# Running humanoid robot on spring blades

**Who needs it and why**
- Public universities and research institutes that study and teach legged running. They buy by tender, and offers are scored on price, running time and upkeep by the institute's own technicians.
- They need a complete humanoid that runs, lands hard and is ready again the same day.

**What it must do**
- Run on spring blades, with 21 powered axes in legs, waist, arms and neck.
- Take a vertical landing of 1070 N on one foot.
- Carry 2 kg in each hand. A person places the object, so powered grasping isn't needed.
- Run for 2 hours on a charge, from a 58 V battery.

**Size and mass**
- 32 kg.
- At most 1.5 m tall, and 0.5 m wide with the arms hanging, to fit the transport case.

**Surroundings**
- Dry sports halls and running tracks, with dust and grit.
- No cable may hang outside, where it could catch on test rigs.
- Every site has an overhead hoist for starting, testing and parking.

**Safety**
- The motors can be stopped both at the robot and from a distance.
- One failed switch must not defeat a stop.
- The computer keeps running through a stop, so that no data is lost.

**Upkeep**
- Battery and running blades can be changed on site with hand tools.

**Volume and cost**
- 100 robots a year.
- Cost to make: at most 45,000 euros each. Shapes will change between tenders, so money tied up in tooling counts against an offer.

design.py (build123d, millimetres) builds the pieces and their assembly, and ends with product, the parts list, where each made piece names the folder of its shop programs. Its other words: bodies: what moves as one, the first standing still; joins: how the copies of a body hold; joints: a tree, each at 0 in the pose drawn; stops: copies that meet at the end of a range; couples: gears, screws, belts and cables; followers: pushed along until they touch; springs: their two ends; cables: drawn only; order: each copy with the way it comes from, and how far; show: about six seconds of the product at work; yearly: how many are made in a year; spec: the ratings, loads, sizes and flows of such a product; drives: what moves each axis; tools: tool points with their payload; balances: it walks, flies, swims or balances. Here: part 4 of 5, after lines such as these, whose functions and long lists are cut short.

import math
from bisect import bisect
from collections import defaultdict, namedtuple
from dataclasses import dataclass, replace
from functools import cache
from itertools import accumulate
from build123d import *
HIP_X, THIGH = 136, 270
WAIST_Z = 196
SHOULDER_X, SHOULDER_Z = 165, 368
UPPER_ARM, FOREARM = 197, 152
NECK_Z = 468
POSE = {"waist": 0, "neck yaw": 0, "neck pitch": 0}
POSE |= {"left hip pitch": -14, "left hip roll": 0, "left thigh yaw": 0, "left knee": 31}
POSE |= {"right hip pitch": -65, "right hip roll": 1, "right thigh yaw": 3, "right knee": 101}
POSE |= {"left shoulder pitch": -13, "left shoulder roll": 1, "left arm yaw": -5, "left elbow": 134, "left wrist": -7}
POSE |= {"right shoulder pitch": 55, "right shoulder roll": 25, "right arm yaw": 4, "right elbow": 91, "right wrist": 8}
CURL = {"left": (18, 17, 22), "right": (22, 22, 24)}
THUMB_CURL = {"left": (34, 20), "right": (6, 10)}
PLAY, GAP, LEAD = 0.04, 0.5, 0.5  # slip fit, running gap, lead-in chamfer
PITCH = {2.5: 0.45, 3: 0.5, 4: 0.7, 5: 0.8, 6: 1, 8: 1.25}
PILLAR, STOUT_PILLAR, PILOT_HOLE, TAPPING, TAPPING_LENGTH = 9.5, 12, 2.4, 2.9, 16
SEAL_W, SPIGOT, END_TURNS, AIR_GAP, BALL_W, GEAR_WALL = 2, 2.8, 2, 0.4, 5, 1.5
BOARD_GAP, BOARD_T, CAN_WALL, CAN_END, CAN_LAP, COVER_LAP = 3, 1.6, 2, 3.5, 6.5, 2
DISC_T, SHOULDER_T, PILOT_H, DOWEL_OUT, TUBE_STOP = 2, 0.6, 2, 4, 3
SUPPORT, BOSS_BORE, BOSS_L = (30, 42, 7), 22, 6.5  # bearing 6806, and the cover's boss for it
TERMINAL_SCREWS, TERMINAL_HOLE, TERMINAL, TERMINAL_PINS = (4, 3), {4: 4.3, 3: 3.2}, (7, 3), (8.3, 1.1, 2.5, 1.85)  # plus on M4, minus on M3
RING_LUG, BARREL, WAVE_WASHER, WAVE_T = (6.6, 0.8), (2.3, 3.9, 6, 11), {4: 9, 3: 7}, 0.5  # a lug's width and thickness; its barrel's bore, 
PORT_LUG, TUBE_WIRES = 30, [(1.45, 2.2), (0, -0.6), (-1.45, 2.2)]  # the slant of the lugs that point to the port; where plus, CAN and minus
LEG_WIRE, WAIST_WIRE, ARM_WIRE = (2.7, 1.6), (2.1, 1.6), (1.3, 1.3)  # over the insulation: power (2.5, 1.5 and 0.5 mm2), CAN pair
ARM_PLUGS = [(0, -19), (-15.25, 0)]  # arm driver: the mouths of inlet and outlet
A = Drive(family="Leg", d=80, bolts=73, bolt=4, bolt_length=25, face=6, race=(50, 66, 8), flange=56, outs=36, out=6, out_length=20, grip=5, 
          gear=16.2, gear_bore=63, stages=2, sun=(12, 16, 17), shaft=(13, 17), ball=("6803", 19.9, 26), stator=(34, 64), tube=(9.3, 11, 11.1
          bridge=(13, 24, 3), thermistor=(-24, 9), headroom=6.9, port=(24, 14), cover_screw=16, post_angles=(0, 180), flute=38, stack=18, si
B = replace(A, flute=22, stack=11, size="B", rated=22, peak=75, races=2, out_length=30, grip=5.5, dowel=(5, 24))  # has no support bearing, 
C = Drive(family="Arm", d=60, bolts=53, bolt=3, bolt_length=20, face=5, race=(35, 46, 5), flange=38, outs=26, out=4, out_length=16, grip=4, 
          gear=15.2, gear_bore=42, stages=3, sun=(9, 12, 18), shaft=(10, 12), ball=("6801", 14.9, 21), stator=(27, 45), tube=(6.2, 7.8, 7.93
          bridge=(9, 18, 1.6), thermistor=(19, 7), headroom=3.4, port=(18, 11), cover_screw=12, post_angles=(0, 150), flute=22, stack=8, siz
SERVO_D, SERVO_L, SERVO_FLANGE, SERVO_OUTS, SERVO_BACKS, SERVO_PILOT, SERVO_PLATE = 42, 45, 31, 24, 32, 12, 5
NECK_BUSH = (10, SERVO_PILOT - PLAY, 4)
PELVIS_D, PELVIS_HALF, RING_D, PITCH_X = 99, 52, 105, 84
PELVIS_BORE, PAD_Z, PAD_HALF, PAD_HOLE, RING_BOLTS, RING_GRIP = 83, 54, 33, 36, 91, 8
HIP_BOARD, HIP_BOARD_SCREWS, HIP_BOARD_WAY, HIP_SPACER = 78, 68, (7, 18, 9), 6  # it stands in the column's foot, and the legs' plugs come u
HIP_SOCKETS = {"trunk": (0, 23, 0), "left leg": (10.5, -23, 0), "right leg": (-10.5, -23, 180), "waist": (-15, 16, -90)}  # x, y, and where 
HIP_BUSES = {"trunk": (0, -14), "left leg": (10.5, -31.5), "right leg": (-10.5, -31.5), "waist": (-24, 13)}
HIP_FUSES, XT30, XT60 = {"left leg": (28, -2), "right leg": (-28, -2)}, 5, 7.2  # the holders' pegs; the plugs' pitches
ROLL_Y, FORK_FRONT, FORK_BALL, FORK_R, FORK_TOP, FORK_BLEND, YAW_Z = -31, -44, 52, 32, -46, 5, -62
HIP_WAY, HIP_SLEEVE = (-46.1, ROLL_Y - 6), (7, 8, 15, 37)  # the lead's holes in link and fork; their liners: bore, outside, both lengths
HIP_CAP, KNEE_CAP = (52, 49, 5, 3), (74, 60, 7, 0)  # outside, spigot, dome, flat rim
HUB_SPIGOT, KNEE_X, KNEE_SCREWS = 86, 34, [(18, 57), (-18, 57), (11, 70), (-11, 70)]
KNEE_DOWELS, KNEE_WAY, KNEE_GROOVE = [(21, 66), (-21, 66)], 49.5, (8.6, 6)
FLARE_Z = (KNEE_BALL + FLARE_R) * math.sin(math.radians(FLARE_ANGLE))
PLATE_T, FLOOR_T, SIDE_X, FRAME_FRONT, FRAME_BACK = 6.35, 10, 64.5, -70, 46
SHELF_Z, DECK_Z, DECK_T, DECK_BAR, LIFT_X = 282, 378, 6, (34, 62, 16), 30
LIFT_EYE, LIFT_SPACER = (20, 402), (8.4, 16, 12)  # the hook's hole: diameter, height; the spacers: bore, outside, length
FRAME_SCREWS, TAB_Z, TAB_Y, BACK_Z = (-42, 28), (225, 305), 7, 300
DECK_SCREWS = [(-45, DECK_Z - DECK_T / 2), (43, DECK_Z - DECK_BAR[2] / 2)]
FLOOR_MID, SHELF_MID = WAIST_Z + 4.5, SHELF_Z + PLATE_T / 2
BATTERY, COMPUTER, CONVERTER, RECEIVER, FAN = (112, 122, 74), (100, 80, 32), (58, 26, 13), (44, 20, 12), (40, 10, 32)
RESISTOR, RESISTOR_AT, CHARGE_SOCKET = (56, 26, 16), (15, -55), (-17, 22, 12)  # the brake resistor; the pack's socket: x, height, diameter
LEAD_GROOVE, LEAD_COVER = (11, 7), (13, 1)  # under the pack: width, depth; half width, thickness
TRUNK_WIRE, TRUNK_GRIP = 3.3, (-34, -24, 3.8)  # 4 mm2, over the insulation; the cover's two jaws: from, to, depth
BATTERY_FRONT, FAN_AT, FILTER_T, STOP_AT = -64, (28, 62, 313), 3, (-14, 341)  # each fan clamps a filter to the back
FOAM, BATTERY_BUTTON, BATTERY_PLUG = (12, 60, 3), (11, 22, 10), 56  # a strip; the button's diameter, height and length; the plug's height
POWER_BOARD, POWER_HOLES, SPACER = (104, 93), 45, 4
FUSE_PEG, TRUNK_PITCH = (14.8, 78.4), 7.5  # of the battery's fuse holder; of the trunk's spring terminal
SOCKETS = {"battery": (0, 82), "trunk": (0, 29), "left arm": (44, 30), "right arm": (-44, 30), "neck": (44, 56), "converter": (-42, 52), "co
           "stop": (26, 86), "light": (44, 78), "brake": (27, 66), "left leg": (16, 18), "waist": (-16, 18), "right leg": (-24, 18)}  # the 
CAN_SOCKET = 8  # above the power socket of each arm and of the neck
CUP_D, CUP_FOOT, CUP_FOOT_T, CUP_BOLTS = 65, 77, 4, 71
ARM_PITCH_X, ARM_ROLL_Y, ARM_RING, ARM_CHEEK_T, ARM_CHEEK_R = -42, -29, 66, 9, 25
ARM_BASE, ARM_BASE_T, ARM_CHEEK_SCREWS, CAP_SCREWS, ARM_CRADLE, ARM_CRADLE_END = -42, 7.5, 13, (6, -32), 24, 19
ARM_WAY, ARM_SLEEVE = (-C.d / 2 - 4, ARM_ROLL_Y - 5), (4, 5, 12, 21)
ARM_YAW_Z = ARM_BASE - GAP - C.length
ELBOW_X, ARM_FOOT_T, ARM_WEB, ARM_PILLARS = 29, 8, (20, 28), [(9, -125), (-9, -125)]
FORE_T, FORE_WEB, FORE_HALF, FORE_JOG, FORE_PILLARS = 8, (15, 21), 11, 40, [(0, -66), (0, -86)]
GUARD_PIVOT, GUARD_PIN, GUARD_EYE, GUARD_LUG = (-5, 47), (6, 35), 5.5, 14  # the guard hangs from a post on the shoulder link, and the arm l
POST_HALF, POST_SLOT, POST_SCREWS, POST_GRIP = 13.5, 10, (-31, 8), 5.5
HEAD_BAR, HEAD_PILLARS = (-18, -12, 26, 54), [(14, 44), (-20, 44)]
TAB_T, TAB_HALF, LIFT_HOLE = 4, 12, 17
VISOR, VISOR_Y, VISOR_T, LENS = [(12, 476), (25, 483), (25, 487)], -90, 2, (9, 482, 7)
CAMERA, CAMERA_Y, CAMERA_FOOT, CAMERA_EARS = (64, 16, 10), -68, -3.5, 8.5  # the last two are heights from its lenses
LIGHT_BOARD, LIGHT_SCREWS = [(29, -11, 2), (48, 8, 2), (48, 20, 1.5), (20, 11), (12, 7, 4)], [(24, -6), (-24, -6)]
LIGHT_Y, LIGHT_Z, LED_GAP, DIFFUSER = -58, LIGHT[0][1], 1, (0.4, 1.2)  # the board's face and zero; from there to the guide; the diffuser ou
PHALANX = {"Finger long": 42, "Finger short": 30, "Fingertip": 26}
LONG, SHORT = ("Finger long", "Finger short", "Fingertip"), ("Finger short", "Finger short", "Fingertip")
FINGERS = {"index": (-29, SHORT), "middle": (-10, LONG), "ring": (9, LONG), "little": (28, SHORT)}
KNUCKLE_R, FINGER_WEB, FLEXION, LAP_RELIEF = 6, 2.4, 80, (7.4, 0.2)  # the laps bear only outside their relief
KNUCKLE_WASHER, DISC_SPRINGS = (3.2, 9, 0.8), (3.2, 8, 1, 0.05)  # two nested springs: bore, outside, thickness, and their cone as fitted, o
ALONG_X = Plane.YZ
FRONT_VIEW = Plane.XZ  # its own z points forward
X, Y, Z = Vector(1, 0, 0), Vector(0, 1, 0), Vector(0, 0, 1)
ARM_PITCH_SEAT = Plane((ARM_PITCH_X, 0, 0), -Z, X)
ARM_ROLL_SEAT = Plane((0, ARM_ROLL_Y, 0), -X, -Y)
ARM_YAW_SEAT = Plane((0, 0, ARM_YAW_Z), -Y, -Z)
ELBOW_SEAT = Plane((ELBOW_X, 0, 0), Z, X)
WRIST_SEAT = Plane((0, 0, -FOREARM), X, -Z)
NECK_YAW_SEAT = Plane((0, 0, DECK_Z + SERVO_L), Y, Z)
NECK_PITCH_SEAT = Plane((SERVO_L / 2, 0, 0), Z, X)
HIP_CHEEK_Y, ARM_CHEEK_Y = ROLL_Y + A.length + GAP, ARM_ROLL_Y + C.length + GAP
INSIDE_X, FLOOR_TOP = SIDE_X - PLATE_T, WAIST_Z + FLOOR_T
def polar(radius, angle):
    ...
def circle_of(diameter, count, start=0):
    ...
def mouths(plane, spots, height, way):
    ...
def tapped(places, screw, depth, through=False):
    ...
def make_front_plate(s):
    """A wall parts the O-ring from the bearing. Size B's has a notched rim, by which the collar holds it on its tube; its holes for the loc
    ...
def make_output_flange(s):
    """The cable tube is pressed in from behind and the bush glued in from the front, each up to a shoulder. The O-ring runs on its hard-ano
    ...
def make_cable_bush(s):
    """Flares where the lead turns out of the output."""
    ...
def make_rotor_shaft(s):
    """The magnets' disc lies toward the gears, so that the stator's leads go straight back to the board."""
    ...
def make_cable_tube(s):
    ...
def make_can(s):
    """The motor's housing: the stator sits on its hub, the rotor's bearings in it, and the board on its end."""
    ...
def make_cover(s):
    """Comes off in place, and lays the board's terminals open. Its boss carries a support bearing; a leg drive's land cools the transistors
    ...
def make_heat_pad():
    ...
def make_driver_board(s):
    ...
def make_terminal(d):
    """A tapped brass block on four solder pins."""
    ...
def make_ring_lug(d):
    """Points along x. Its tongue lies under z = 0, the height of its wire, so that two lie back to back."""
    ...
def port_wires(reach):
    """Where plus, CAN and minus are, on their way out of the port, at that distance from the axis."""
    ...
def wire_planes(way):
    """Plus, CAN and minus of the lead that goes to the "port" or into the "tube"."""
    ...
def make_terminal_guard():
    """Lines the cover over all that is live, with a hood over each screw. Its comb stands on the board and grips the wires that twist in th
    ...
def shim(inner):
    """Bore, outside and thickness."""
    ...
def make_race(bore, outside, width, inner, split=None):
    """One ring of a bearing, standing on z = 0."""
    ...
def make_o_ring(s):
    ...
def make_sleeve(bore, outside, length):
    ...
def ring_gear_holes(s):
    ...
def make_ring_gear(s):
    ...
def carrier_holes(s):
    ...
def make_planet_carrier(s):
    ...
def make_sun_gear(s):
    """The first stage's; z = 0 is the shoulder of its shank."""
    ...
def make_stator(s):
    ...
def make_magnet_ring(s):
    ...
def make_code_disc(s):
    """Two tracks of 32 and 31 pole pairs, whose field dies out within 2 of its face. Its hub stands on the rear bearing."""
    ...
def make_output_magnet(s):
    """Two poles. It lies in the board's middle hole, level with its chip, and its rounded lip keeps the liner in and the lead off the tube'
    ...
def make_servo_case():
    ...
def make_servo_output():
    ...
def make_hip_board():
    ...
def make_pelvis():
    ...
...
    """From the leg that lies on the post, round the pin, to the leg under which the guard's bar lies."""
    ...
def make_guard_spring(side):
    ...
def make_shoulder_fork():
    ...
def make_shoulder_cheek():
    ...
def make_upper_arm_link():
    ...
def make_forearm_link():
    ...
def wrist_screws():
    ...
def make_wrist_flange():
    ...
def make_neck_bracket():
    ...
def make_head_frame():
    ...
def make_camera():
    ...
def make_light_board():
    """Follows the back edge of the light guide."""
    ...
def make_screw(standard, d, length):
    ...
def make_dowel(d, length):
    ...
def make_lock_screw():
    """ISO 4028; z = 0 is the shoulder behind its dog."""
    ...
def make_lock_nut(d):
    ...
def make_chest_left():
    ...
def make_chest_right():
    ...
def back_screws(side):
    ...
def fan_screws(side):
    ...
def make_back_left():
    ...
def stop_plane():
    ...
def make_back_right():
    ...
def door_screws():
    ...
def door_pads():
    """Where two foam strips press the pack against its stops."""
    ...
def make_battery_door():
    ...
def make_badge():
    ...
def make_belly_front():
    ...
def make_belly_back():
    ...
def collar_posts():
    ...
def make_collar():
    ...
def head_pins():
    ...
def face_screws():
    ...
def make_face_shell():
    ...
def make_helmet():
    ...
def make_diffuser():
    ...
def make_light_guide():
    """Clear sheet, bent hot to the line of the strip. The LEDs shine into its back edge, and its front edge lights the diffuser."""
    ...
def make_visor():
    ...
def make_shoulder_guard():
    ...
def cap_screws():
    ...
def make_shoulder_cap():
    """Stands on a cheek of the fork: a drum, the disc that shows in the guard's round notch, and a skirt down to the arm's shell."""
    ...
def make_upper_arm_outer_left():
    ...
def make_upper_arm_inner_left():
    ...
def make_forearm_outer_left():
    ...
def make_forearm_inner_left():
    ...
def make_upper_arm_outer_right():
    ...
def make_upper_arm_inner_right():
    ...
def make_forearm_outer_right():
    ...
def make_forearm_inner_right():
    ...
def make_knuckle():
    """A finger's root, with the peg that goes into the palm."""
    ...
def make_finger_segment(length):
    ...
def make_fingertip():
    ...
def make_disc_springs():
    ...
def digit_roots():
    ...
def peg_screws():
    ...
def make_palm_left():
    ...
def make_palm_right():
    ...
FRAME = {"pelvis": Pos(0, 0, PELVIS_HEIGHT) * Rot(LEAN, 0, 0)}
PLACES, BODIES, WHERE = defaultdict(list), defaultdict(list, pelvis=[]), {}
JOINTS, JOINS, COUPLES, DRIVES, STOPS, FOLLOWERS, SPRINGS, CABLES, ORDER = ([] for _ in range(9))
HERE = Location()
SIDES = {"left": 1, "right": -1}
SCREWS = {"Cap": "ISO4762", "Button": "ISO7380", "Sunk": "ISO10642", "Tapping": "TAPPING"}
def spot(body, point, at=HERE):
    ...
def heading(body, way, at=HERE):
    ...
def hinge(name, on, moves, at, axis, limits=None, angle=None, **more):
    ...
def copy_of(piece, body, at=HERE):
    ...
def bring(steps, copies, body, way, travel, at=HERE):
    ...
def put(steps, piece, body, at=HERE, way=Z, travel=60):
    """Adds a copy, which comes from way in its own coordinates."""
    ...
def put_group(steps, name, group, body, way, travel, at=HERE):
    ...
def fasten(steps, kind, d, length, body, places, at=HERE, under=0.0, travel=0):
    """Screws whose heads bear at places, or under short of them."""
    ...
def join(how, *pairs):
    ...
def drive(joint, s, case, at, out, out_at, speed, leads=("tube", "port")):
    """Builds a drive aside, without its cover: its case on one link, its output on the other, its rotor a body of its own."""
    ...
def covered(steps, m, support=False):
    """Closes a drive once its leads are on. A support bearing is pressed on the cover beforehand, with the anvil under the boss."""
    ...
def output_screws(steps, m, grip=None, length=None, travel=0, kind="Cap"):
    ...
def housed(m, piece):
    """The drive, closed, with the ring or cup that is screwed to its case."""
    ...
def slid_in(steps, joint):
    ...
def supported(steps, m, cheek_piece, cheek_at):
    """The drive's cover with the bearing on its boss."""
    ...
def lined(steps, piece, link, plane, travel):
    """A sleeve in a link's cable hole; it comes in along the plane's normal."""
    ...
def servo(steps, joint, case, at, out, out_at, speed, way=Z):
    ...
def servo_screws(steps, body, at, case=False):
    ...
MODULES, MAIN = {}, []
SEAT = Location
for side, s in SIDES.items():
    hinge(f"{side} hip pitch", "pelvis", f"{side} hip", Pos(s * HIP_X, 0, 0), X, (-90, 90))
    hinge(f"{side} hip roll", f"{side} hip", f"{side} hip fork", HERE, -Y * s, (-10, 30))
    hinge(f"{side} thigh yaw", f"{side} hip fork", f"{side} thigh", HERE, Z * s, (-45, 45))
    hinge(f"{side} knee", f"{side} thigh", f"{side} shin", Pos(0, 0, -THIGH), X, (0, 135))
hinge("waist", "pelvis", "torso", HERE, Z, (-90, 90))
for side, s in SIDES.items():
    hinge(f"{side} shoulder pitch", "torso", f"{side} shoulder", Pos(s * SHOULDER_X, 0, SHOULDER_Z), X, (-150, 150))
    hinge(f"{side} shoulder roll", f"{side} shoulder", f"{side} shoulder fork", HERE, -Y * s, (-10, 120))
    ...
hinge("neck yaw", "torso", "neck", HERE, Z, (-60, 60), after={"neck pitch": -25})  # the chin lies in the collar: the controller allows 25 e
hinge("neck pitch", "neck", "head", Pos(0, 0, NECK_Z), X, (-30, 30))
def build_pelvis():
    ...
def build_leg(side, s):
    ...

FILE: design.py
def build_torso():
    floor, deck, door = put(MAIN, "Torso floor", "torso"), [], []
    output_screws(MAIN, MODULES["waist"], kind="Button")
    join("glue", (put(MAIN, "Lead cover", "torso", Pos(0, 0, FLOOR_TOP - LEAD_COVER[1]), Z, 10), floor))  # with double-sided tape
    for x in (30, -30):
        join("press", (put(MAIN, "Dowel 4x16", "torso", Pos(x, BATTERY_FRONT - 2, WAIST_Z + 1), Z, 20), floor))
    for s in SIDES.values():
        plate = put(MAIN, "Torso side", "torso", Pos(s * (SIDE_X - PLATE_T / 2) - PLATE_T / 2, 0, 0), X * s, 20)
        padded(MAIN, plate, Plane((s * INSIDE_X, -10, FLOOR_TOP + 18), Z, -X * s))
        fasten(MAIN, "Button", 4, 16, "torso", mouths(ALONG_X, [(y, FLOOR_MID) for y in FRAME_SCREWS], s * SIDE_X, -s))
    shelf = put(MAIN, "Shelf", "torso", HERE, Y, 130)
    for s in SIDES.values():
        padded(MAIN, shelf, Plane((s * 44, -5, SHELF_Z), X, -Z))
    put(MAIN, "Computer", "torso", Pos(0, 0, SHELF_Z + PLATE_T), Z, 130)
    fasten(MAIN, "Cap", 3, 8, "torso", mouths(Plane.XY, feet_of(COMPUTER, -30) + feet_of(COMPUTER, 18), SHELF_Z + PLATE_T + 3, -1))
    at = Pos(*RESISTOR_AT, SHELF_Z + PLATE_T)
    put(MAIN, "Brake resistor", "torso", at, Z, 130)
    fasten(MAIN, "Cap", 3, 8, "torso", mouths(Plane.XY, feet_of(RESISTOR), 3, -1), at)
    put(deck, "Deck", "torso")
    servo(deck, "neck yaw", "torso", SEAT(NECK_YAW_SEAT), "neck", SEAT(NECK_YAW_SEAT), 290)
    fasten(deck, "Sunk", 3, 10, "torso", mouths(NECK_YAW_SEAT, circle_of(SERVO_BACKS, 4, 45), -SERVO_L - DECK_T, 1))
    for piece, size, y in (("Converter", CONVERTER, -32), ("Radio stop receiver", RECEIVER, 22)):
        at = Pos(0, y, DECK_Z - DECK_T) * Rot(180, 0, 0)
        put(deck, piece, "torso", at, Z, 20)
        fasten(deck, "Cap", 3, 8, "torso", mouths(Plane.XY, feet_of(size), 3, -1), at)
    put_group(MAIN, "deck set", deck, "torso", Z, 60)
    for side, s in SIDES.items():
        fasten(MAIN, "Button", 3, 16, "torso", mouths(ALONG_X, [(y, SHELF_MID) for y in FRAME_SCREWS] + DECK_SCREWS, s * SIDE_X, -s))
        seat = Rot(0, 90 - 90 * s, 0) * SEAT(ARM_PITCH_SEAT)
        m = drive(f"{side} shoulder pitch", C, "torso", SEAT(Plane((s * (SHOULDER_X + ARM_PITCH_X), 0, SHOULDER_Z), -Z, X * s)), f"{side} shoulder", seat, 690)
        cupped(MAIN, f"{side} shoulder pitch", m)
    board = SEAT(Plane((0, FRAME_FRONT, WAIST_Z), X, -Y))
    bring(MAIN, [copy_of("Spacer", "torso", board * Pos(*hole)) for hole in power_board_holes()], "torso", -Y, 10)
    put(MAIN, "Power board", "torso", board * Pos(0, 0, SPACER), Z, 20)
    fasten(MAIN, "Button", 3, 12, "torso", mouths(Plane.XY, power_board_holes(), SPACER + BOARD_T, -1), board)
    put(MAIN, "Collar", "torso", HERE, Z, 60)
    fasten(MAIN, "Button", 3, 10, "torso", collar_posts(), under=4)
    halves = []
    for side, s in SIDES.items():
        halves.append(put(MAIN, f"Chest {side}", "torso", HERE, -Y, 110))
        fasten(MAIN, "Button", 3, 10, "torso", mouths(ALONG_X, [(TAB_Y, z) for z in TAB_Z], s * (SIDE_X + TAB_T), -s))
    join("glue", halves, (put(MAIN, "Badge", "torso", HERE, -Y, 20), halves[0]))
    for side, s in SIDES.items():
        back = []
        put(back, f"Back {side}", "torso")
        if s < 0:
            put(back, "Stop button", "torso", SEAT(stop_plane()), Z, 40)
            put(back, "Button nut", "torso", SEAT(stop_plane()), -Z, 30)
        intake = Plane((s * FAN_AT[0], *FAN_AT[1:]), X, -Y)
        put(back, "Fan filter", "torso", SEAT(intake), Z, 20)
        put(back, "Fan", "torso", SEAT(intake.offset(FILTER_T + FAN[1])) * Rot(180, 0, 0), -Z, 20)  # blows inward, past its struts
        fasten(back, "Tapping", TAPPING, TAPPING_LENGTH + FILTER_T, "torso", fan_screws(s), under=FAN[1] + FILTER_T)
        put_group(MAIN, f"{side} back", back, "torso", Y, 90)
        fasten(MAIN, "Button", 3, 10, "torso", back_screws(s), under=4)
    bring(MAIN, [copy_of("Lifting spacer", "torso", SEAT(seat)) for seat in lift_seats()], "torso", Y, 30)
    put(MAIN, "Lifting bracket", "torso", HERE, Y, 30)
    fasten(MAIN, "Sunk", 8, 30, "torso", lift_screws())
    put(MAIN, "Battery", "torso", Pos(0, BATTERY_FRONT, FLOOR_TOP), Y, 150)
    lid = put(door, "Battery door", "torso")
    for pad in door_pads():
        padded(door, lid, pad)
    put_group(MAIN, "door set", door, "torso", Y, 40)
    fasten(MAIN, "Button", 3, 10, "torso", door_screws(), under=4)


def padded(steps, wall, plane):
    join("glue", (put(steps, "Foam strip", "torso", SEAT(plane), Z, 10), wall))


def cupped(steps, joint, m):
    housed(m, "Arm cup")
    put_group(steps, joint + " drive", m.steps, m.case, Z, 30, m.at)
    fasten(steps, "Cap", 3, 10, m.case, mouths(Plane.XY, circle_of(CUP_BOLTS, 4, 45), -C.length - GAP + CUP_FOOT_T, -1), m.at)


def build_head():
    face, pitch, head = [], Pos(0, 0, NECK_Z) * SEAT(NECK_PITCH_SEAT), Pos(0, 0, -NECK_Z)
    bracket = put(MAIN, "Neck bracket", "neck")
    servo_screws(MAIN, "neck", SEAT(NECK_YAW_SEAT))
    lined(MAIN, "Neck bush", bracket, NECK_YAW_SEAT.offset(PILOT_H), 12)
    servo(MAIN, "neck pitch", "neck", pitch, "head", SEAT(NECK_PITCH_SEAT), 290)
    servo_screws(MAIN, "neck", pitch, case=True)
    put(MAIN, "Head frame", "head", HERE, X, 60)
    servo_screws(MAIN, "head", SEAT(NECK_PITCH_SEAT))
    shell, (camera, light) = put(face, "Face", "head", head), face_screws()
    join("glue", (put(face, "Diffuser", "head", head, -Y, 30), shell), (put(face, "Light guide", "head", head, Y, 50), shell))
    join("glue", (put(face, "Visor", "head", head * SEAT(FRONT_VIEW.offset(-VISOR_Y)), Z, 20), shell))
    put(face, "Camera", "head", head * SEAT(Plane((0, CAMERA_Y, LENS[1]), X, -Y)), -Z, 70)
    fasten(face, "Tapping", TAPPING, 9.5, "head", camera, head, 3)
    put(face, "Light board", "head", head * SEAT(Plane((0, LIGHT_Y + BOARD_T, LIGHT_Z), X, -Y)), -Z, 60)
    fasten(face, "Tapping", TAPPING, 9.5, "head", light, head, BOARD_T)
    put(MAIN, "Helmet", "head", head, Z, 150)
    put_group(MAIN, "face set", face, "head", -Y, 130)
    fasten(MAIN, "Tapping", TAPPING, TAPPING_LENGTH, "head", head_pins(), head, 3 + HEAD_BAR[1] - HEAD_BAR[0])


def build_hand(side, s):
    steps, hand = [], f"{side} hand"
    palm = put(steps, f"Palm {side}", hand)
    for digit, root in digit_roots().items():
        plane, finger = Plane(root), steps if digit == "thumb" else []
        on, at = hand, SEAT(Plane(*(Vector(s * v.X, v.Y, v.Z) for v in (plane.origin, plane.x_dir, plane.z_dir))))
        holder = palm if digit == "thumb" else put(finger, "Knuckle", hand, at)
        pieces, curls = (SHORT[1:], THUMB_CURL[side]) if digit == "thumb" else (FINGERS[digit][1], CURL[side])
        for k, (piece, curl) in enumerate(zip(pieces, curls), 1):
            name = f"{side} {digit} {k}"
            hinge(name, on, name, at, Y, (0, FLEXION), curl)
            segment = put(finger, piece, name, HERE, -Z, 12)
            JOINTS[-1]["holds_by"] = [segment, holder]
            STOPS.extend({"joint": name, "at": end, "between": [segment, holder]} for end in JOINTS[-1]["range"])
            knuckle_screw(finger, *((name, HERE) if s > 0 else (on, at)), Y * s, holder == palm)
            on, at, holder = name, Pos(0, 0, -PHALANX[piece]), segment
        if finger is not steps:
            put_group(steps, f"{side} {digit}", finger, hand, -Z, 14)
    fasten(steps, "Tapping", TAPPING, 9.5, hand, [(Vector(s * at.X, at.Y, at.Z), along * s) for at, along in peg_screws()], travel=18)
    return steps


def knuckle_screw(steps, body, at, way, by_palm):
    """The disc springs keep 750 N on the laps as the plastic settles, and a knuckle then holds 1.2 N m. By the palm, washer and nut come in from the side."""
    washer, springs = FINGER_WEB + KNUCKLE_WASHER[2], sum(DISC_SPRINGS[2:])
    for piece, side, height in (("Knuckle washer", way, FINGER_WEB), ("Lock nut M3", way, washer), ("Knuckle washer", -way, FINGER_WEB), ("Disc springs", -way, washer)):
        name = put(steps, piece, body, at * SEAT(Plane(side * height, X, side)), Z, 12)
        if by_palm and side == way:
            steps[-1] = {"put": [name], "path": [heading(body, way * (8.2 - height), at), heading(body, X * -40 - Z * 8, at)]}
    fasten(steps, "Cap", 3, 12, body, [(-way * (washer + springs), way)], at, travel=16)


def build_guard(side, s, upright):
    steps, link, name = [], f"{side} shoulder", f"{side} guard"
    pivot, hung = upright * Pos(GUARD_PIVOT[0], 0, GUARD_PIVOT[1]), upright * Pos(-GUARD_PIVOT[0], 0, -GUARD_PIVOT[1])
    guard = put(steps, "Shoulder guard", name, hung)
    post = put(steps, "Guard post", link, upright, -X, 40)
    spring = put(steps, f"Guard spring {side}", link, pivot, -X, 40)
    pin = put(steps, "Dowel %dx%d" % GUARD_PIN, link, pivot * SEAT(Plane((0, -GUARD_PIN[1] / 2, 0), z_dir=Y)), Z, 55)
    join("press", (pin, post))
    put_group(MAIN, f"{side} guard set", steps, link, Vector(polar(1, 60)[0], 0, polar(1, 60)[1]), 130, upright)
    fasten(MAIN, "Cap", 3, 10, link, post_screws(ARM_CRADLE + POST_GRIP), upright, travel=20)
    wire = spring_wire(guard_lift(POSE[f"{side} shoulder roll"]))
    SPRINGS.append({"copy": spring, "from": [link, spot(link, wire @ 0, pivot)], "to": [name, spot(link, wire @ 1, pivot)]})
    FOLLOWERS.append({"joint": name, "between": [guard, f"Upper arm outer {side}-1"], "toward": -1})


def build_arm(side, s):
    arm, lower = [], []
    link, fork, upper, fore, hand = (f"{side} {name}" for name in ("shoulder", "shoulder fork", "upper arm", "forearm", "hand"))
    over, round_ = Rot(0, 90 - 90 * s, 0), Rot(0, 0, 90 - 90 * s)
    cradle = put(MAIN, "Shoulder link", link, over, X, 30)
    lined(MAIN, "Shoulder link sleeve", cradle, Plane((ARM_WAY[0], ARM_CRADLE_END - ARM_SLEEVE[2], 0), z_dir=Y), 16)
    output_screws(MAIN, MODULES[f"{side} shoulder pitch"])
    roll = drive(f"{side} shoulder roll", C, link, over * SEAT(ARM_ROLL_SEAT), fork, SEAT(ARM_ROLL_SEAT), 690)
    slid_in(MAIN, f"{side} shoulder roll")
    lined(arm, "Shoulder fork sleeve", put(arm, "Shoulder fork", fork), Plane((0, ARM_WAY[1], -C.pilot / 2 - 1), z_dir=-Z), 40)
    yaw = drive(f"{side} arm yaw", C, fork, SEAT(ARM_YAW_SEAT), upper, round_ * SEAT(ARM_YAW_SEAT), 690)
    cupped(arm, f"{side} arm yaw", yaw)
    put(arm, "Upper arm link", upper, round_, -Z, 20)
    output_screws(arm, yaw, ARM_FOOT_T, 20)
    elbow = drive(f"{side} elbow", C, upper, round_ * Pos(0, 0, -UPPER_ARM) * SEAT(ELBOW_SEAT), fore, round_ * SEAT(ELBOW_SEAT), 690)
    slid_in(arm, f"{side} elbow")
    covered(arm, elbow)
    half_shells(arm, "Upper arm", side, upper, ARM_PILLARS, ARM_WEB)
    put(lower, "Forearm link", fore, round_)
    servo(lower, f"{side} wrist", fore, round_ * SEAT(WRIST_SEAT), hand, round_ * Pos(0, 0, FOREARM) * SEAT(WRIST_SEAT), 460)
    servo_screws(lower, fore, round_ * SEAT(WRIST_SEAT), case=True)
    put(lower, "Wrist flange", hand, round_, -Z, 10)
    servo_screws(lower, hand, round_ * Pos(0, 0, FOREARM) * SEAT(WRIST_SEAT))
    put_group(lower, f"{side} hand set", build_hand(side, s), hand, -Z, 25)
    fasten(lower, "Button", 3, 8, hand, wrist_screws(), round_, 3.15)
    put_group(arm, f"{side} forearm set", lower, fore, X * s, 70)
    output_screws(arm, elbow)
    half_shells(arm, "Forearm", side, fore, FORE_PILLARS, FORE_WEB)
    put_group(MAIN, f"{side} arm", arm, fork, -Y, 80)
    output_screws(MAIN, roll, travel=60)
    supported(MAIN, roll, "Shoulder cheek", HERE)
    fasten(MAIN, "Cap", 3, 12, fork, [((x * ARM_CHEEK_SCREWS, ARM_CHEEK_Y + 5, ARM_BASE + ARM_BASE_T / 2), -Y) for x in (1, -1)])
    for way in (1, -1):
        seat = SEAT(Plane((0, way * (ARM_CHEEK_Y + ARM_CHEEK_T), 0), -X * way, Y * way))
        put(MAIN, "Shoulder cap", fork, seat, Z, 20)
        fasten(MAIN, "Button", 3, 8, fork, cap_screws(), seat, travel=14)
    build_guard(side, s, round_)


def half_shells(steps, limb, side, body, spots, web):
    s = SIDES[side]
    put(steps, f"{limb} outer {side}", body, HERE, X * s, 60)
    put(steps, f"{limb} inner {side}", body, HERE, -X * s, 70)
    fasten(steps, "Tapping", TAPPING, TAPPING_LENGTH, body, [(Vector(s * web[1], y, z), X * s) for y, z in spots], under=TAPPING_LENGTH - 6)


build_pelvis()
for side, s in SIDES.items():
    build_leg(side, s)
build_torso()
build_head()
for side, s in SIDES.items():
    build_arm(side, s)


# ======== Cables
# A limb's lead is two loose high-flex wires for power and a twisted CAN pair. It twists in the liner of the drive that it passes; on a leg, the guard's comb keeps that twist off lugs and plug.
# Leads are made and tested on the bench. A leg's wires end in ring lugs 6.6 wide and a CAN plug 4 wide, which pass the sleeves one after the other; an arm's end in crimped contacts, which snap into their plug once they are through.
# Only the trunk passes the waist. Its XT60 and its six-way CAN plug stay below, on the hip board; its two ferrules and three CAN plugs go up through the liner, and fill 38 % of it.

BEND = 3.1  # a bend's radius, times the thickness
IN_WAIST = {"plus": (1.7, 1.3, 7.3), "minus": (-1.7, 1.3, 7.3), "left leg": (1.7, -1.5, 4.2), "waist": (0, -2.2, 4.2), "right leg": (-1.7, -1.5, 4.2)}  # each wire's place in the waist's tube, and its height in the floor's groove
HIP_LOOP = 100  # the height at which leads turn over in the column


def run_on(body, *points, at=HERE):
    return [(body, Vector(spot(body, point, at))) for point in points]


def cable(d, corners, finish="black rubber"):
    """A lead along straight runs, with a bend at each corner."""
    through = []
    for k, (body, here) in enumerate(corners):
        back, ahead = (here - corners[max(k - 1, 0)][1]), (corners[min(k + 1, len(corners) - 1)][1] - here)
        ways = [v.normalized() for v in (back, ahead) if v.length]
        run = BEND * d * math.tan(math.radians(ways[0].get_angle(ways[-1])) / 2)
        stops = [(here - ways[0] * run, ways[0]), (here + ways[-1] * run, ways[-1])] if run > 0.1 else [(here, ways[0])]
        through += [[body, [round(v, 2) for v in point], [round(v, 4) for v in way]] for point, way in stops]
    CABLES.append({"d": d, "finish": finish, "through": through})


def pair(d, corners):
    """Two wires side by side, in the torso and up into the head."""
    for way, finish in ((1, "red rubber"), (-1, "black rubber")):
        cable(d, [(body, point + X * way * (d / 2 + 0.1)) for body, point in corners], finish)


def lead(wire, *runs):
    """Plus, CAN pair and minus; each run holds the corners of all three."""
    for k, (d, finish) in enumerate(((wire[0], "red rubber"), (wire[1], "yellow rubber"), (wire[0], "black rubber"))):
        cable(d, [corner for run in runs for corner in run[k]], finish)


def bundle(wire, corners, across, flat=False):
    """The three wires beside a line; at its start plus and minus lie apart along across."""
    apart, half = sum(wire) / 2 + 0.05, wire[0] / 2 + 0.05
    rise = math.sqrt(apart ** 2 - half ** 2)
    ways = [(b - a).normalized() for (_, a), (_, b) in zip(corners, corners[1:])]
    u = (Vector(across) - ways[0] * ways[0].dot(Vector(across))).normalized()
    offsets = [u * apart, u * 0, -u * apart] if flat else [u * half * k + ways[0].cross(u) * rise * (0.7 - abs(k)) for k in (1, 0, -1)]
    runs = [[], [], []]
    for (body, here), back, ahead in zip(corners, ways[:1] + ways, ways + ways[-1:]):
        mitre = (back + ahead).normalized()
        for k, offset in enumerate(offsets):
            runs[k].append((body, here + offset - back * (offset.dot(mitre) / back.dot(mitre))))
            offsets[k] = offset - mitre * (2 * offset.dot(mitre))
    return runs


def wire_height(s):
    """Over a driver board's underside: a leg drive's wires lie level with their lugs, an arm drive's just under the cover."""
    return BOARD_T + (TERMINAL[1] + RING_LUG[1] if s.family == "Leg" else s.headroom - ARM_WIRE[0] / 2 - 0.1)


def on_board(joint, *rows):
    """Rows of three places above a driver board; a third number raises one."""
    m = MODULES[joint]
    return [run_on(m.case, *(Vector(spot) + Z * wire_height(m.size) for spot in spots), at=m.at * SEAT(m.size.board_plane)) for spots in zip(*rows)]


def socket_depth(s):
    return s.board_at + wire_height(s)


def wire_ends(way):
    """On a leg driver: the barrel of the plus lug, the CAN plug, and the barrel of the minus lug."""
    return [tuple(plane.origin + plane.x_dir * reach)[:2] for plane, reach in zip(wire_planes(way), (BARREL[3], 0, BARREL[3]))]


def inlet(joint, port=None):
    """To the terminals from the cover's port, in which the wires may bend at that distance from the axis."""
    (x, y), apart = ARM_PLUGS[0], sum(ARM_WIRE) / 2 + 0.05
    if MODULES[joint].size is C:
        return on_board(joint, [(k * apart, -port) for k in (1, 0, -1)], [(x + 2 * k, y) for k in (1, 0, -1)])
    return on_board(joint, port_wires(port), wire_ends("port")) if port else on_board(joint, wire_ends("port"))


def outlet(joint):
    """From the terminals into the cable tube."""
    x, y = ARM_PLUGS[1]
    if MODULES[joint].size is C:
        return on_board(joint, [(x, y + 2 * k) for k in (1, 0, -1)], [(0.5, 1.35 * k) for k in (1, 0, -1)])
    return on_board(joint, wire_ends("tube"), [(*place, 0.3) for place in TUBE_WIRES])


def backward(runs):
    return [run[::-1] for run in runs]


def mouth(joint):
    """A place in the cable tube, near the output."""
    return run_on(MODULES[joint].out, (0, 0, -16), at=MODULES[joint].out_at)


def socket(name, *heights, aside=(0, 0)):
    """The socket on the power board, and places straight in front of it."""
    x, z = SOCKETS[name][0] + aside[0], SOCKETS[name][1] + aside[1]
    return run_on("torso", *((x, FRAME_FRONT - SPACER - BOARD_T - h, WAIST_Z + z) for h in (5, *heights)))


def outlets(name, height):
    """An arm's two sockets on the power board."""
    return [socket(name, height, aside=aside) for aside in ((XT30 / 2, 0), (0, CAN_SOCKET), (-XT30 / 2, 0))]


def over_hip_board(x, y, top):
    return run_on("pelvis", (x, y, PAD_Z + HIP_SPACER + BOARD_T + 5), (x, y, top))


def hip_sockets(name, *tops):
    """Plus, CAN and minus, from their sockets on the hip board straight up."""
    x, y, turn = HIP_SOCKETS[name]
    u, v = polar((XT30 if name == "waist" else XT60) / 2, turn)
    return [over_hip_board(*place, HIP_LOOP + top) for place, top in zip(((x + u, y + v), HIP_BUSES[name], (x - u, y - v)), tops)]


def wire_trunk():
    """From the power board along the floor's groove and down the waist's tube, to the hip board."""
    plus, _, minus = hip_sockets("trunk", 0, 0, 0)
    for name, (x, y, z) in IN_WAIST.items():
        if name in SOCKETS:
            d, finish, start, end = LEG_WIRE[1], "yellow rubber", socket(name, 25), over_hip_board(HIP_BUSES["trunk"][0] + 1.5 * x, HIP_BUSES["trunk"][1], HIP_LOOP)
        else:
            d, finish, start, end = TRUNK_WIRE, "red rubber" if x > 0 else "black rubber", socket("trunk", 25, aside=(math.copysign(TRUNK_PITCH / 2, x), 0)), plus if x > 0 else minus
        front = (FRAME["torso"].inverse() * Pos(start[-1][1])).position
        groove = run_on("torso", *((u, v, WAIST_Z + z) for u, v in ((front.X, front.Y), (x, FRAME_FRONT - 8), (x, y))), (x, y, WAIST_Z - 16))
        cable(d, start + groove + run_on("pelvis", (x, y, HIP_LOOP)) + end[::-1], finish)


def wire_leg(side, s):
    pitch, roll, yaw, knee = (f"{side} {joint}" for joint in ("hip pitch", "hip roll", "thigh yaw", "knee"))
    hip, fork, thigh, turn, wire = f"{side} hip", f"{side} hip fork", f"{side} thigh", Rot(0, 90 - 90 * s, 0), LEG_WIRE
    deep, under, groove = socket_depth(A), YAW_Z + 5, KNEE_X + KNEE_GROOVE[1] - 2
    row = [k * s * (sum(wire) / 2 + 0.05) for k in (1, 0, -1)]
    drop = [run_on("pelvis", *((s * (PITCH_X - deep), y, z) for z in (HIP_LOOP + y, PAD_Z - 10))) for y in row]
    lead(wire, hip_sockets(f"{side} leg", *row), drop, inlet(pitch))
    way = mouth(pitch) + run_on(hip, (HIP_WAY[0], 0, 0), (HIP_WAY[0], ROLL_Y + deep, 0), (-A.d / 2, ROLL_Y + deep, 0), at=turn)
    lead(wire, outlet(pitch), [run[:-1] for run in bundle(wire, way, heading(hip, Z, turn))], inlet(roll))
    way = mouth(roll) + run_on(fork, (0, HIP_WAY[1], 0), (0, HIP_WAY[1], under), (0, 0, under)) + mouth(yaw)
    lead(wire, outlet(roll), bundle(wire, way, heading(fork, X)), backward(outlet(yaw)))
    clear = on_board(yaw, [(*place, 15) for place in port_wires(35)])
    way = run_on(thigh, (6, 0, FLARE_Z + 20), (6, 0, KNEE_WAY), (groove, 0, KNEE_WAY), (groove, 0, 0), at=Pos(0, 0, -THIGH)) + mouth(knee)
    lead(wire, backward(inlet(yaw, 35)), clear, bundle(wire, way, heading(thigh, Y), flat=True), backward(outlet(knee)))


def wire_waist():
    """Its lead hangs from the cover's port."""
    tops = (6, -3, 2)
    hang = on_board("waist", [(*place, WAIST_Z - socket_depth(B) - HIP_LOOP - top) for place, top in zip(port_wires(35), tops)])
    lead(WAIST_WIRE, hip_sockets("waist", *tops), hang, inlet("waist", 35))


def wire_arm(side, s):
    pitch, roll, yaw, elbow = (f"{side} {joint}" for joint in ("shoulder pitch", "shoulder roll", "arm yaw", "elbow"))
    link, fork, upper, fore = (f"{side} {name}" for name in ("shoulder", "shoulder fork", "upper arm", "forearm"))
    over, round_, wire, port = Rot(0, 90 - 90 * s, 0), Rot(0, 0, 90 - 90 * s), ARM_WIRE, 24
    deep, low = socket_depth(C), SHOULDER_Z - port
    lead(wire, outlets(f"{side} arm", 20), bundle(wire, run_on("torso", (50 * s, -94, 296), (50 * s, -48, low), (50 * s, 0, low), (56 * s, 0, low)), X), inlet(pitch, port))
    way = mouth(pitch) + run_on(link, (ARM_WAY[0], 0, 0), (ARM_WAY[0], ARM_ROLL_Y + deep, 0), (-C.d / 2, ARM_ROLL_Y + deep, 0), at=over)
    lead(wire, outlet(pitch), [run[:-1] for run in bundle(wire, way, heading(link, Z, over))], inlet(roll, port))
    way = mouth(roll) + run_on(fork, (0, ARM_WAY[1], 0), (0, ARM_WAY[1], ARM_BASE + 6), (0, -port, ARM_BASE - 2))
    lead(wire, outlet(roll), [run[:-1] for run in bundle(wire, way, heading(fork, X))], inlet(yaw, port - 1))
    way = mouth(yaw) + run_on(upper, (0, 0, ARM_YAW_Z - 30), (ELBOW_X - deep, 0, -UPPER_ARM + 48), (ELBOW_X - deep, 0, -UPPER_ARM + 34), at=round_)
    lead(wire, outlet(yaw), bundle(wire, way, heading(upper, -Y, round_), flat=True), inlet(elbow, port))
    out, back = ELBOW_X + FORE_T + 1.4, -FOREARM + SERVO_L
    way = mouth(elbow) + run_on(fore, (out, 0, 0), (out, 0, -FORE_JOG - 11), (32, 15, -62), (8, 15, -80), (0, 0, back + 9), (0, 0, back + PILOT_H), at=round_)
    lead(wire, outlet(elbow), bundle(wire, way, heading(fore, Y, round_), flat=True))


def wire_torso():
    top, board = SHELF_Z + PLATE_T, FRAME_FRONT - SPACER - BOARD_T
    for x, finish in ((3.6, "red rubber"), (-3.6, "black rubber")):
        z, over, rear, plug = WAIST_Z + SOCKETS["battery"][1], top + COMPUTER[2] + 6, BATTERY_FRONT + BATTERY[1], FLOOR_TOP + BATTERY_PLUG
        cable(3.5, run_on("torso", (x, rear - 8, plug), (x, rear + 5.5, plug), (x, rear + 5.5, over), (x, -70, over), (x, board - 28, z + 20), (x, board - 28, z), (x, board - 8, z)), finish)
    below = DECK_Z - DECK_T
    cable(2.5, socket("converter", 16) + run_on("torso", (SOCKETS["converter"][0], -92, 312), (-10, -62, 340), (-10, -32, 340), (-10, -32, below - CONVERTER[2])))
    for name, d, x in (("computer", 2.5, -17), ("buses", 3.5, -30)):
        cable(d, socket(name, 20) + run_on("torso", (x, board - 20, top + 20), (x, -COMPUTER[1] / 2, top + 20)))
    end, y = RESISTOR_AT[0] + RESISTOR[0] / 2, RESISTOR_AT[1]
    cable(2.5, socket("brake", 24) + run_on("torso", (end + 9, -88, top + 11), (end + 9, y, top + 11), (end, y, top + 9)))
    pair(1.5, socket("stop", 14) + run_on("torso", (26, -86, 326), (10, 22, 340), (10, 22, below - RECEIVER[2])))
    pair(1.5, run_on("torso", (STOP_AT[0] + 2, 22, below - RECEIVER[2]), (STOP_AT[0], 22, STOP_AT[1]), (STOP_AT[0], stop_plane().origin.Y - 26, STOP_AT[1])))
    for s in SIDES.values():
        pair(1.2, run_on("torso", (s * FAN_AT[0], COMPUTER[1] / 2, top + 14), (s * FAN_AT[0], FAN_AT[1] - FILTER_T - FAN[1], top + 7)))
    neck, hub = NECK_YAW_SEAT.origin.Z, -SERVO_L / 2
    cable(2, socket("neck", 16) + run_on("torso", (38, -92, 300), (3.8, -20, 350), (3.8, 0, 356), (3.8, 0, DECK_Z - PILOT_H)))
    cable(2, run_on("torso", (-3.8, 0, DECK_Z - PILOT_H), (-3.8, 0, 347), (0, 14, 341), (0, 16, 356), (0, 1.4, 358), (0, 1.4, DECK_Z)) + run_on("neck", (0, 1.4, neck + 15), (-14, 22, neck + 18), (hub - 16, 22, NECK_Z - 10), (hub - 16, 0, NECK_Z), (hub - PILOT_H, 0, NECK_Z)))
    head = Pos(0, 0, -NECK_Z)
    camera = cable, 1.2, run_on("torso", (-1.4, -1, top + COMPUTER[2] - 10)), (-1.4, CAMERA_Y, LENS[1])
    light = pair, 0.9, socket("light", 12) + run_on("torso", (34, -86, 310), (1, -1, 344)), (1, LIGHT_Y + BOARD_T + 3.6, LIGHT_Z + LIGHT_SCREWS[0][1])
    for lay, d, start, (x, y, z) in (camera, light):
        lay(d, start + run_on("torso", (x, -1, DECK_Z)) + run_on("neck", (x, -1, neck + 12), (x, -26, neck + 12)) + run_on("head", (x, -46, z), (x, y, z), at=head))


def wire_motor(m):
    """Three stiff phase leads and the thermistor's pair stand straight back from the winding, through the can's end."""
    s = m.size
    for d, spot in [*((s.bridge[2] - 0.2, pad) for pad in s.phase_pads), (1.2, s.thermistor)]:
        cable(d, run_on(m.case, (*spot, s.stator_to - s.board_at - GAP), (*spot, 0), at=m.at * SEAT(s.board_plane)), "copper")


wire_torso()
wire_trunk()
wire_waist()
for side, s in SIDES.items():
    wire_leg(side, s)
    wire_arm(side, s)
for module in MODULES.values():
    wire_motor(module)


def made(name, material, finish, **more):
    return {"folder": name.lower().replace(" ", "_"), "material": material, "finish": finish, **more}


def unit(name, finish, grams, holes=(), **more):
    threads = [{"male": False, "d": h.thread, "pitch": PITCH[h.thread], "from": list(h.at), "to": list(h.at + h.along * h.thread_depth)} for h in holes]
    return {"bought": name, "finish": finish, "grams": grams, **more} | ({"threads": threads} if threads else {})


def standard(piece):
    kind, *_, size = piece.split()
    return {"bought": f"{SCREWS.get(kind, 'ISO2338')} {size}", "finish": "blackened steel"}


def copies(piece, shape):
    return [at * shape for at in PLACES[piece]]


def stride(left, right, seconds=0.5):
    angles = {f"{side} {joint}": angle for side, pose in zip(SIDES, (left, right)) for joint, angle in zip(("hip pitch", "knee", "shoulder pitch", "elbow"), pose)}
    swing = (left[0] - right[0]) / 85
    angles |= {"waist": -10 * swing, "neck yaw": 10 * swing, "neck pitch": -12}
    for side, s in SIDES.items():
        angles |= {f"{side} shoulder roll": 18, f"{side} hip roll": 4 + 2 * s * swing, f"{side} thigh yaw": 5 * s * swing, f"{side} arm yaw": -8 * s * swing, f"{side} wrist": 20 * s * swing}
    return {"move": {joint: round(angle - POSE[joint], 1) for joint, angle in angles.items()}, "seconds": seconds}

PUSH, TUCK, REACH, LAND = (5, 30, -55, 115), (-35, 125, -15, 100), (-80, 75, 40, 80), (-48, 45, -5, 95)
SHOW = [{"light": True, "seconds": 0.3}, *[stride(*pair) for pair in ((PUSH, REACH), (TUCK, LAND), (REACH, PUSH), (LAND, TUCK))] * 3]
STRONG, LIGHT_ALLOY = "aluminium 7075-T6", "aluminium 6061-T6"
ANODISED, HARD_ANODISED, BLACK_PAINT, SATIN = "#1d1a1e anodised", "#38352f hard anodised", "#1d1a1e paint", "#2e292f paint"

if __name__ == "__main__":
    assembly = Compound(children=[
        *copies("Pelvis", make_pelvis()),  # Pelvis
        *copies("Leg front plate", make_front_plate(A)),  # Leg front plate
        *copies("Leg output bearing outer ring", make_race(*A.race, inner=False)),  # Leg output bearing outer ring
        *copies("Leg output bearing inner ring", make_race(*A.race, inner=True)),  # Leg output bearing inner ring
        *copies("Leg O-ring", make_o_ring(A)),  # Leg O-ring
        *copies("Leg ring gear", make_ring_gear(A)),  # Leg ring gear
        *copies("Leg planet carrier", make_planet_carrier(A)),  # Leg planet carrier
        *copies("Leg sun gear", make_sun_gear(A)),  # Leg sun gear
        *copies("Leg output flange", make_output_flange(A)),  # Leg output flange
        *copies("Leg cable bush", make_cable_bush(A)),  # Leg cable bush
        *copies("Bearing 6803 outer ring", make_race(A.shaft[1], A.ball[2], BALL_W, inner=False, split=A.ball[1])),  # Bearing 6803 outer ring
        *copies("Bearing 6803 inner ring", make_race(A.shaft[1], A.ball[2], BALL_W, inner=True, split=A.ball[1])),  # Bearing 6803 inner ring
        *copies("Stator A", make_stator(A)),  # Stator A
        *copies("Rotor shaft A", make_rotor_shaft(A)),  # Rotor shaft A
        *copies("Magnet ring A", make_magnet_ring(A)),  # Magnet ring A
        *copies("Leg rotor encoder ring", make_code_disc(A)),  # Leg rotor encoder ring
        *copies("Cable tube A", make_cable_tube(A)),  # Cable tube A
        *copies("Tube liner A", make_sleeve(*A.liner)),  # Tube liner A
        *copies("Leg output encoder ring", make_output_magnet(A)),  # Leg output encoder ring
        *copies("Can A", make_can(A)),  # Can A
        *copies("Leg driver board", make_driver_board(A)),  # Leg driver board
        *copies("Terminal M4", make_terminal(4)),  # Terminal M4
        *copies("Ring lug M4", make_ring_lug(4)),  # Ring lug M4
        *copies("Wave washer M4", make_sleeve(TERMINAL_HOLE[4], WAVE_WASHER[4], WAVE_T)),  # Wave washer M4
        *copies("Terminal M3", make_terminal(3)),  # Terminal M3
        *copies("Ring lug M3", make_ring_lug(3)),  # Ring lug M3
        *copies("Wave washer M3", make_sleeve(TERMINAL_HOLE[3], WAVE_WASHER[3], WAVE_T)),  # Wave washer M3
        *copies("Terminal guard", make_terminal_guard()),  # Terminal guard
        *copies("Leg cover", make_cover(A)),  # Leg cover
        *copies("Heat pad", make_heat_pad()),  # Heat pad
        *copies("Pelvis ring", make_pelvis_ring()),  # Pelvis ring
        *copies("Hip board spacer", make_sleeve(3.2, 6, HIP_SPACER)),  # Hip board spacer
        *copies("Hip board", make_hip_board()),  # Hip board
        *copies("Waist column", make_waist_column()),  # Waist column
        *copies("Yaw front plate", make_front_plate(B)),  # Yaw front plate
        *copies("Outer shim", make_sleeve(*shim(inner=False))),  # Outer shim
        *copies("Inner shim", make_sleeve(*shim(inner=True))),  # Inner shim
        *copies("Yaw output flange", make_output_flange(B)),  # Yaw output flange
        *copies("Stator B", make_stator(B)),  # Stator B
        *copies("Rotor shaft B", make_rotor_shaft(B)),  # Rotor shaft B
        *copies("Magnet ring B", make_magnet_ring(B)),  # Magnet ring B
        *copies("Cable tube B", make_cable_tube(B)),  # Cable tube B
        *copies("Tube liner B", make_sleeve(*B.liner)),  # Tube liner B
        *copies("Can B", make_can(B)),  # Can B
        *copies("Drive collar", make_drive_collar()),  # Drive collar
        *copies("Collar lock", make_lock_screw()),  # Collar lock
        *copies("Belly front", make_belly_front()),  # Belly front
        *copies("Belly back", make_belly_back()),  # Belly back
        *copies("Hip link", make_hip_link()),  # Hip link
        *copies("Hip link sleeve", make_sleeve(*HIP_SLEEVE[:2], HIP_SLEEVE[2])),  # Hip link sleeve
        *copies("Thigh", make_thigh()),  # Thigh
        *copies("Hip fork", make_hip_fork()),  # Hip fork
        *copies("Hip fork sleeve", make_sleeve(*HIP_SLEEVE[:2], HIP_SLEEVE[3])),  # Hip fork sleeve
        *copies("Shin bracket", make_shin_bracket()),  # Shin bracket
        *copies("Blade", make_blade()),  # Blade
        *copies("Heel leaf", make_heel_leaf()),  # Heel leaf
        *copies("Heel sole", make_heel_sole()),  # Heel sole
        *copies("Toe sole", make_toe_sole()),  # Toe sole
        *copies("Lock nut M5", make_lock_nut(5)),  # Lock nut M5
        *copies("Knee drive cheek", make_knee_drive_cheek()),  # Knee drive cheek
        *copies("Knee bearing cheek", make_knee_bearing_cheek()),  # Knee bearing cheek
        *copies("Bearing 6806 outer ring", make_race(*SUPPORT, inner=False, split=34)),  # Bearing 6806 outer ring
        *copies("Bearing 6806 inner ring", make_race(*SUPPORT, inner=True, split=34)),  # Bearing 6806 inner ring
        *copies("Knee cap", make_cap(*KNEE_CAP)),  # Knee cap
        *copies("Hip cheek", make_hip_cheek()),  # Hip cheek
        *copies("Hip cap", make_cap(*HIP_CAP)),  # Hip cap
        *copies("Torso floor", make_torso_floor()),  # Torso floor
        *copies("Lead cover", make_lead_cover()),  # Lead cover
        *copies("Torso side", make_torso_side()),  # Torso side
        *copies("Foam strip", make_foam_strip()),  # Foam strip
        *copies("Shelf", make_shelf()),  # Shelf
        *copies("Computer", make_computer()),  # Computer
        *copies("Brake resistor", make_unit(RESISTOR, feet_of(RESISTOR))),  # Brake resistor
        *copies("Deck", make_deck()),  # Deck
        *copies("Servo case", make_servo_case()),  # Servo case
        *copies("Servo output", make_servo_output()),  # Servo output
        *copies("Converter", make_unit(CONVERTER, feet_of(CONVERTER))),  # Converter
        *copies("Radio stop receiver", make_unit(RECEIVER, feet_of(RECEIVER))),  # Radio stop receiver
        *copies("Arm front plate", make_front_plate(C)),  # Arm front plate
        *copies("Arm output bearing outer ring", make_race(*C.race, inner=False)),  # Arm output bearing outer ring
        *copies("Arm output bearing inner ring", make_race(*C.race, inner=True)),  # Arm output bearing inner ring
        *copies("Arm O-ring", make_o_ring(C)),  # Arm O-ring
        *copies("Arm ring gear", make_ring_gear(C)),  # Arm ring gear
        *copies("Arm planet carrier", make_planet_carrier(C)),  # Arm planet carrier
        *copies("Arm sun gear", make_sun_gear(C)),  # Arm sun gear
        *copies("Arm output flange", make_output_flange(C)),  # Arm output flange
        *copies("Arm cable bush", make_cable_bush(C)),  # Arm cable bush
        *copies("Bearing 6801 outer ring", make_race(C.shaft[1], C.ball[2], BALL_W, inner=False, split=C.ball[1])),  # Bearing 6801 outer ring
        *copies("Bearing 6801 inner ring", make_race(C.shaft[1], C.ball[2], BALL_W, inner=True, split=C.ball[1])),  # Bearing 6801 inner ring
        *copies("Stator C", make_stator(C)),  # Stator C
        *copies("Rotor shaft C", make_rotor_shaft(C)),  # Rotor shaft C
        *copies("Magnet ring C", make_magnet_ring(C)),  # Magnet ring C
        *copies("Arm rotor encoder ring", make_code_disc(C)),  # Arm rotor encoder ring
        *copies("Cable tube C", make_cable_tube(C)),  # Cable tube C
        *copies("Tube liner C", make_sleeve(*C.liner)),  # Tube liner C
        *copies("Arm output encoder ring", make_output_magnet(C)),  # Arm output encoder ring
        *copies("Can C", make_can(C)),  # Can C
        *copies("Arm driver board", make_driver_board(C)),  # Arm driver board
        *copies("Arm cover", make_cover(C)),  # Arm cover
        *copies("Arm cup", make_arm_cup()),  # Arm cup
        *copies("Spacer", make_sleeve(3.2, 6, SPACER)),  # Spacer
        *copies("Power board", make_power_board()),  # Power board
        *copies("Collar", make_collar()),  # Collar
        *copies("Chest left", make_chest_left()),  # Chest left
        *copies("Chest right", make_chest_right()),  # Chest right
        *copies("Badge", make_badge()),  # Badge
        *copies("Back left", make_back_left()),  # Back left
        *copies("Fan filter", make_fan_filter()),  # Fan filter
        *copies("Fan", make_fan()),  # Fan
        *copies("Lifting spacer", make_sleeve(*LIFT_SPACER)),  # Lifting spacer
        *copies("Lifting bracket", make_lifting_bracket()),  # Lifting bracket
        *copies("Back right", make_back_right()),  # Back right
        *copies("Stop button", make_stop_button()),  # Stop button
        *copies("Button nut", make_button_nut()),  # Button nut
        *copies("Battery", make_battery()),  # Battery
        *copies("Battery door", make_battery_door()),  # Battery door
        *copies("Neck bracket", make_neck_bracket()),  # Neck bracket
        *copies("Neck bush", make_sleeve(*NECK_BUSH)),  # Neck bush
        *copies("Head frame", make_head_frame()),  # Head frame
        *copies("Face", make_face_shell()),  # Face
        *copies("Diffuser", make_diffuser()),  # Diffuser
        *copies("Light guide", make_light_guide()),  # Light guide
        *copies("Visor", make_visor()),  # Visor
        *copies("Camera", make_camera()),  # Camera
        *copies("Light board", make_light_board()),  # Light board
        *copies("Helmet", make_helmet()),  # Helmet
        *copies("Shoulder link", make_shoulder_link()),  # Shoulder link
        *copies("Shoulder link sleeve", make_sleeve(*ARM_SLEEVE[:2], ARM_SLEEVE[2])),  # Shoulder link sleeve
        *copies("Shoulder fork", make_shoulder_fork()),  # Shoulder fork
        *copies("Shoulder fork sleeve", make_sleeve(*ARM_SLEEVE[:2], ARM_SLEEVE[3])),  # Shoulder fork sleeve
        *copies("Upper arm link", make_upper_arm_link()),  # Upper arm link
        *copies("Upper arm outer left", make_upper_arm_outer_left()),  # Upper arm outer left
        *copies("Upper arm inner left", make_upper_arm_inner_left()),  # Upper arm inner left
        *copies("Forearm link", make_forearm_link()),  # Forearm link
        *copies("Wrist flange", make_wrist_flange()),  # Wrist flange
        *copies("Palm left", make_palm_left()),  # Palm left
        *copies("Knuckle", make_knuckle()),  # Knuckle
        *copies("Finger short", make_finger_segment(PHALANX["Finger short"])),  # Finger short
        *copies("Lock nut M3", make_lock_nut(3)),  # Lock nut M3
        *copies("Knuckle washer", make_sleeve(*KNUCKLE_WASHER)),  # Knuckle washer
        *copies("Disc springs", make_disc_springs()),  # Disc springs
        *copies("Fingertip", make_fingertip()),  # Fingertip
        *copies("Finger long", make_finger_segment(PHALANX["Finger long"])),  # Finger long
        *copies("Forearm outer left", make_forearm_outer_left()),  # Forearm outer left
        *copies("Forearm inner left", make_forearm_inner_left()),  # Forearm inner left
        *copies("Shoulder cheek", make_shoulder_cheek()),  # Shoulder cheek
        *copies("Shoulder cap", make_shoulder_cap()),  # Shoulder cap
        *copies("Shoulder guard", make_shoulder_guard()),  # Shoulder guard
        *copies("Guard post", make_guard_post()),  # Guard post
        *copies("Guard spring left", make_guard_spring("left")),  # Guard spring left
        *copies("Upper arm outer right", make_upper_arm_outer_right()),  # Upper arm outer right
        *copies("Upper arm inner right", make_upper_arm_inner_right()),  # Upper arm inner right
        *copies("Palm right", make_palm_right()),  # Palm right
        *copies("Forearm outer right", make_forearm_outer_right()),  # Forearm outer right
        *copies("Forearm inner right", make_forearm_inner_right()),  # Forearm inner right
        *copies("Guard spring right", make_guard_spring("right")),  # Guard spring right
        *copies("Button screw M2.5x6", make_screw("ISO7380", 2.5, 6)),  # Button screw M2.5x6
        *copies("Button screw M3x10", make_screw("ISO7380", 3, 10)),  # Button screw M3x10
        *copies("Button screw M3x12", make_screw("ISO7380", 3, 12)),  # Button screw M3x12
        *copies("Button screw M3x16", make_screw("ISO7380", 3, 16)),  # Button screw M3x16
        *copies("Button screw M3x6", make_screw("ISO7380", 3, 6)),  # Button screw M3x6
        *copies("Button screw M3x8", make_screw("ISO7380", 3, 8)),  # Button screw M3x8
        *copies("Button screw M4x16", make_screw("ISO7380", 4, 16)),  # Button screw M4x16
        *copies("Button screw M4x6", make_screw("ISO7380", 4, 6)),  # Button screw M4x6
        *copies("Button screw M6x20", make_screw("ISO7380", 6, 20)),  # Button screw M6x20
        *copies("Button screw M6x30", make_screw("ISO7380", 6, 30)),  # Button screw M6x30
        *copies("Cap screw M3x10", make_screw("ISO4762", 3, 10)),  # Cap screw M3x10
        *copies("Cap screw M3x12", make_screw("ISO4762", 3, 12)),  # Cap screw M3x12
        *copies("Cap screw M3x8", make_screw("ISO4762", 3, 8)),  # Cap screw M3x8
        *copies("Cap screw M4x16", make_screw("ISO4762", 4, 16)),  # Cap screw M4x16
        *copies("Cap screw M4x20", make_screw("ISO4762", 4, 20)),  # Cap screw M4x20
        *copies("Cap screw M5x16", make_screw("ISO4762", 5, 16)),  # Cap screw M5x16
        *copies("Cap screw M5x20", make_screw("ISO4762", 5, 20)),  # Cap screw M5x20
        *copies("Cap screw M5x45", make_screw("ISO4762", 5, 45)),  # Cap screw M5x45
        *copies("Cap screw M6x20", make_screw("ISO4762", 6, 20)),  # Cap screw M6x20
        *copies("Cap screw M6x30", make_screw("ISO4762", 6, 30)),  # Cap screw M6x30
        *copies("Dowel 3x16", make_dowel(3, 16)),  # Dowel 3x16
        *copies("Dowel 4x16", make_dowel(4, 16)),  # Dowel 4x16
        *copies("Dowel 4x22", make_dowel(4, 22)),  # Dowel 4x22
        *copies("Dowel 5x16", make_dowel(5, 16)),  # Dowel 5x16
        *copies("Dowel 5x24", make_dowel(5, 24)),  # Dowel 5x24
        *copies("Dowel 6x35", make_dowel(6, 35)),  # Dowel 6x35
        *copies("Sunk screw M2.5x12", make_screw("ISO10642", 2.5, 12)),  # Sunk screw M2.5x12
        *copies("Sunk screw M2.5x16", make_screw("ISO10642", 2.5, 16)),  # Sunk screw M2.5x16
        *copies("Sunk screw M2.5x6", make_screw("ISO10642", 2.5, 6)),  # Sunk screw M2.5x6
        *copies("Sunk screw M3x10", make_screw("ISO10642", 3, 10)),  # Sunk screw M3x10
        *copies("Sunk screw M3x20", make_screw("ISO10642", 3, 20)),  # Sunk screw M3x20
        *copies("Sunk screw M4x25", make_screw("ISO10642", 4, 25)),  # Sunk screw M4x25
        *copies("Sunk screw M5x30", make_screw("ISO10642", 5, 30)),  # Sunk screw M5x30
        *copies("Sunk screw M6x16", make_screw("ISO10642", 6, 16)),  # Sunk screw M6x16
        *copies("Sunk screw M8x30", make_screw("ISO10642", 8, 30)),  # Sunk screw M8x30
        *copies("Tapping screw 2.9x16", make_screw("TAPPING", 2.9, 16)),  # Tapping screw 2.9x16
        *copies("Tapping screw 2.9x19", make_screw("TAPPING", 2.9, 19)),  # Tapping screw 2.9x19
        *copies("Tapping screw 2.9x9.5", make_screw("TAPPING", 2.9, 9.5)),  # Tapping screw 2.9x9.5
    ])

product = {
    "name": "Running humanoid robot on spring blades",
    "yearly": 100,
    "pieces": {
        "Pelvis": made("Pelvis", STRONG, ANODISED),
        "Leg front plate": made("Leg front plate", STRONG, ANODISED),
        "Leg output bearing outer ring": unit("crossed-roller bearing RA5008 50x66x8", "steel", 44),
        "Leg output bearing inner ring": unit("crossed-roller bearing RA5008 50x66x8", "steel", 36),
        "Leg O-ring": {"bought": "ORING 56x1.5", "material": "rubber NBR"},
        "Leg ring gear": unit("hollow two-stage planetary reducer set 80 mm 22.1:1 140 N m", "blackened steel", 225, ring_gear_holes(A)),
        "Leg planet carrier": unit("hollow two-stage planetary reducer set 80 mm 22.1:1 140 N m", "steel", 250, carrier_holes(A)),
        "Leg sun gear": unit("hollow two-stage planetary reducer set 80 mm 22.1:1 140 N m", "steel", 5),
        "Leg output flange": made("Leg output flange", STRONG, HARD_ANODISED),
        "Leg cable bush": made("Leg cable bush", "PA12", "white plastic"),
        "Bearing 6803 outer ring": {"bought": "BEARING 6803"},
        "Bearing 6803 inner ring": {"bought": "BEARING 6803"},
        "Stator A": unit("frameless outer-rotor motor 6418 58 V 6.6 N m peak 62 A, with thermistor", "copper", 270),
        "Rotor shaft A": made("Rotor shaft A", STRONG, "aluminium"),
        "Magnet ring A": unit("frameless outer-rotor motor 6418 58 V 6.6 N m peak 62 A, with thermistor", "steel", 100),
        "Leg rotor encoder ring": unit("magnetic nonius code disc 17x34, 32 and 31 pole pairs, on a hub", "dark grey plastic", 4),
        "Cable tube A": made("Cable tube A", LIGHT_ALLOY, "aluminium"),
        "Tube liner A": unit("PTFE cable sleeve %.1fx%.1fx%.1f" % A.liner, "white plastic", 0.8, material="PTFE"),
        "Leg output encoder ring": unit("plastic-bonded encoder magnet ring 11x17, two poles", "dark grey plastic", 2),
        "Can A": made("Can A", LIGHT_ALLOY, ANODISED),
        "Leg driver board": made("Leg driver board", "FR4", "green plastic"),
        "Terminal M4": unit("solder-in screw terminal M4 7x7x3", "steel", 1.2, tapped([((0, 0, TERMINAL[1]), -Z)], 4, TERMINAL[1])),
        "Ring lug M4": unit("narrow crimp ring lug M4 2.5 mm2", "steel", 0.6, material="copper"),
        "Wave washer M4": {"bought": "DIN137 M4"},
        "Terminal M3": unit("solder-in screw terminal M3 7x7x3", "steel", 1.2, tapped([((0, 0, TERMINAL[1]), -Z)], 3, TERMINAL[1])),
        "Ring lug M3": unit("narrow crimp ring lug M3 2.5 mm2", "steel", 0.6, material="copper"),
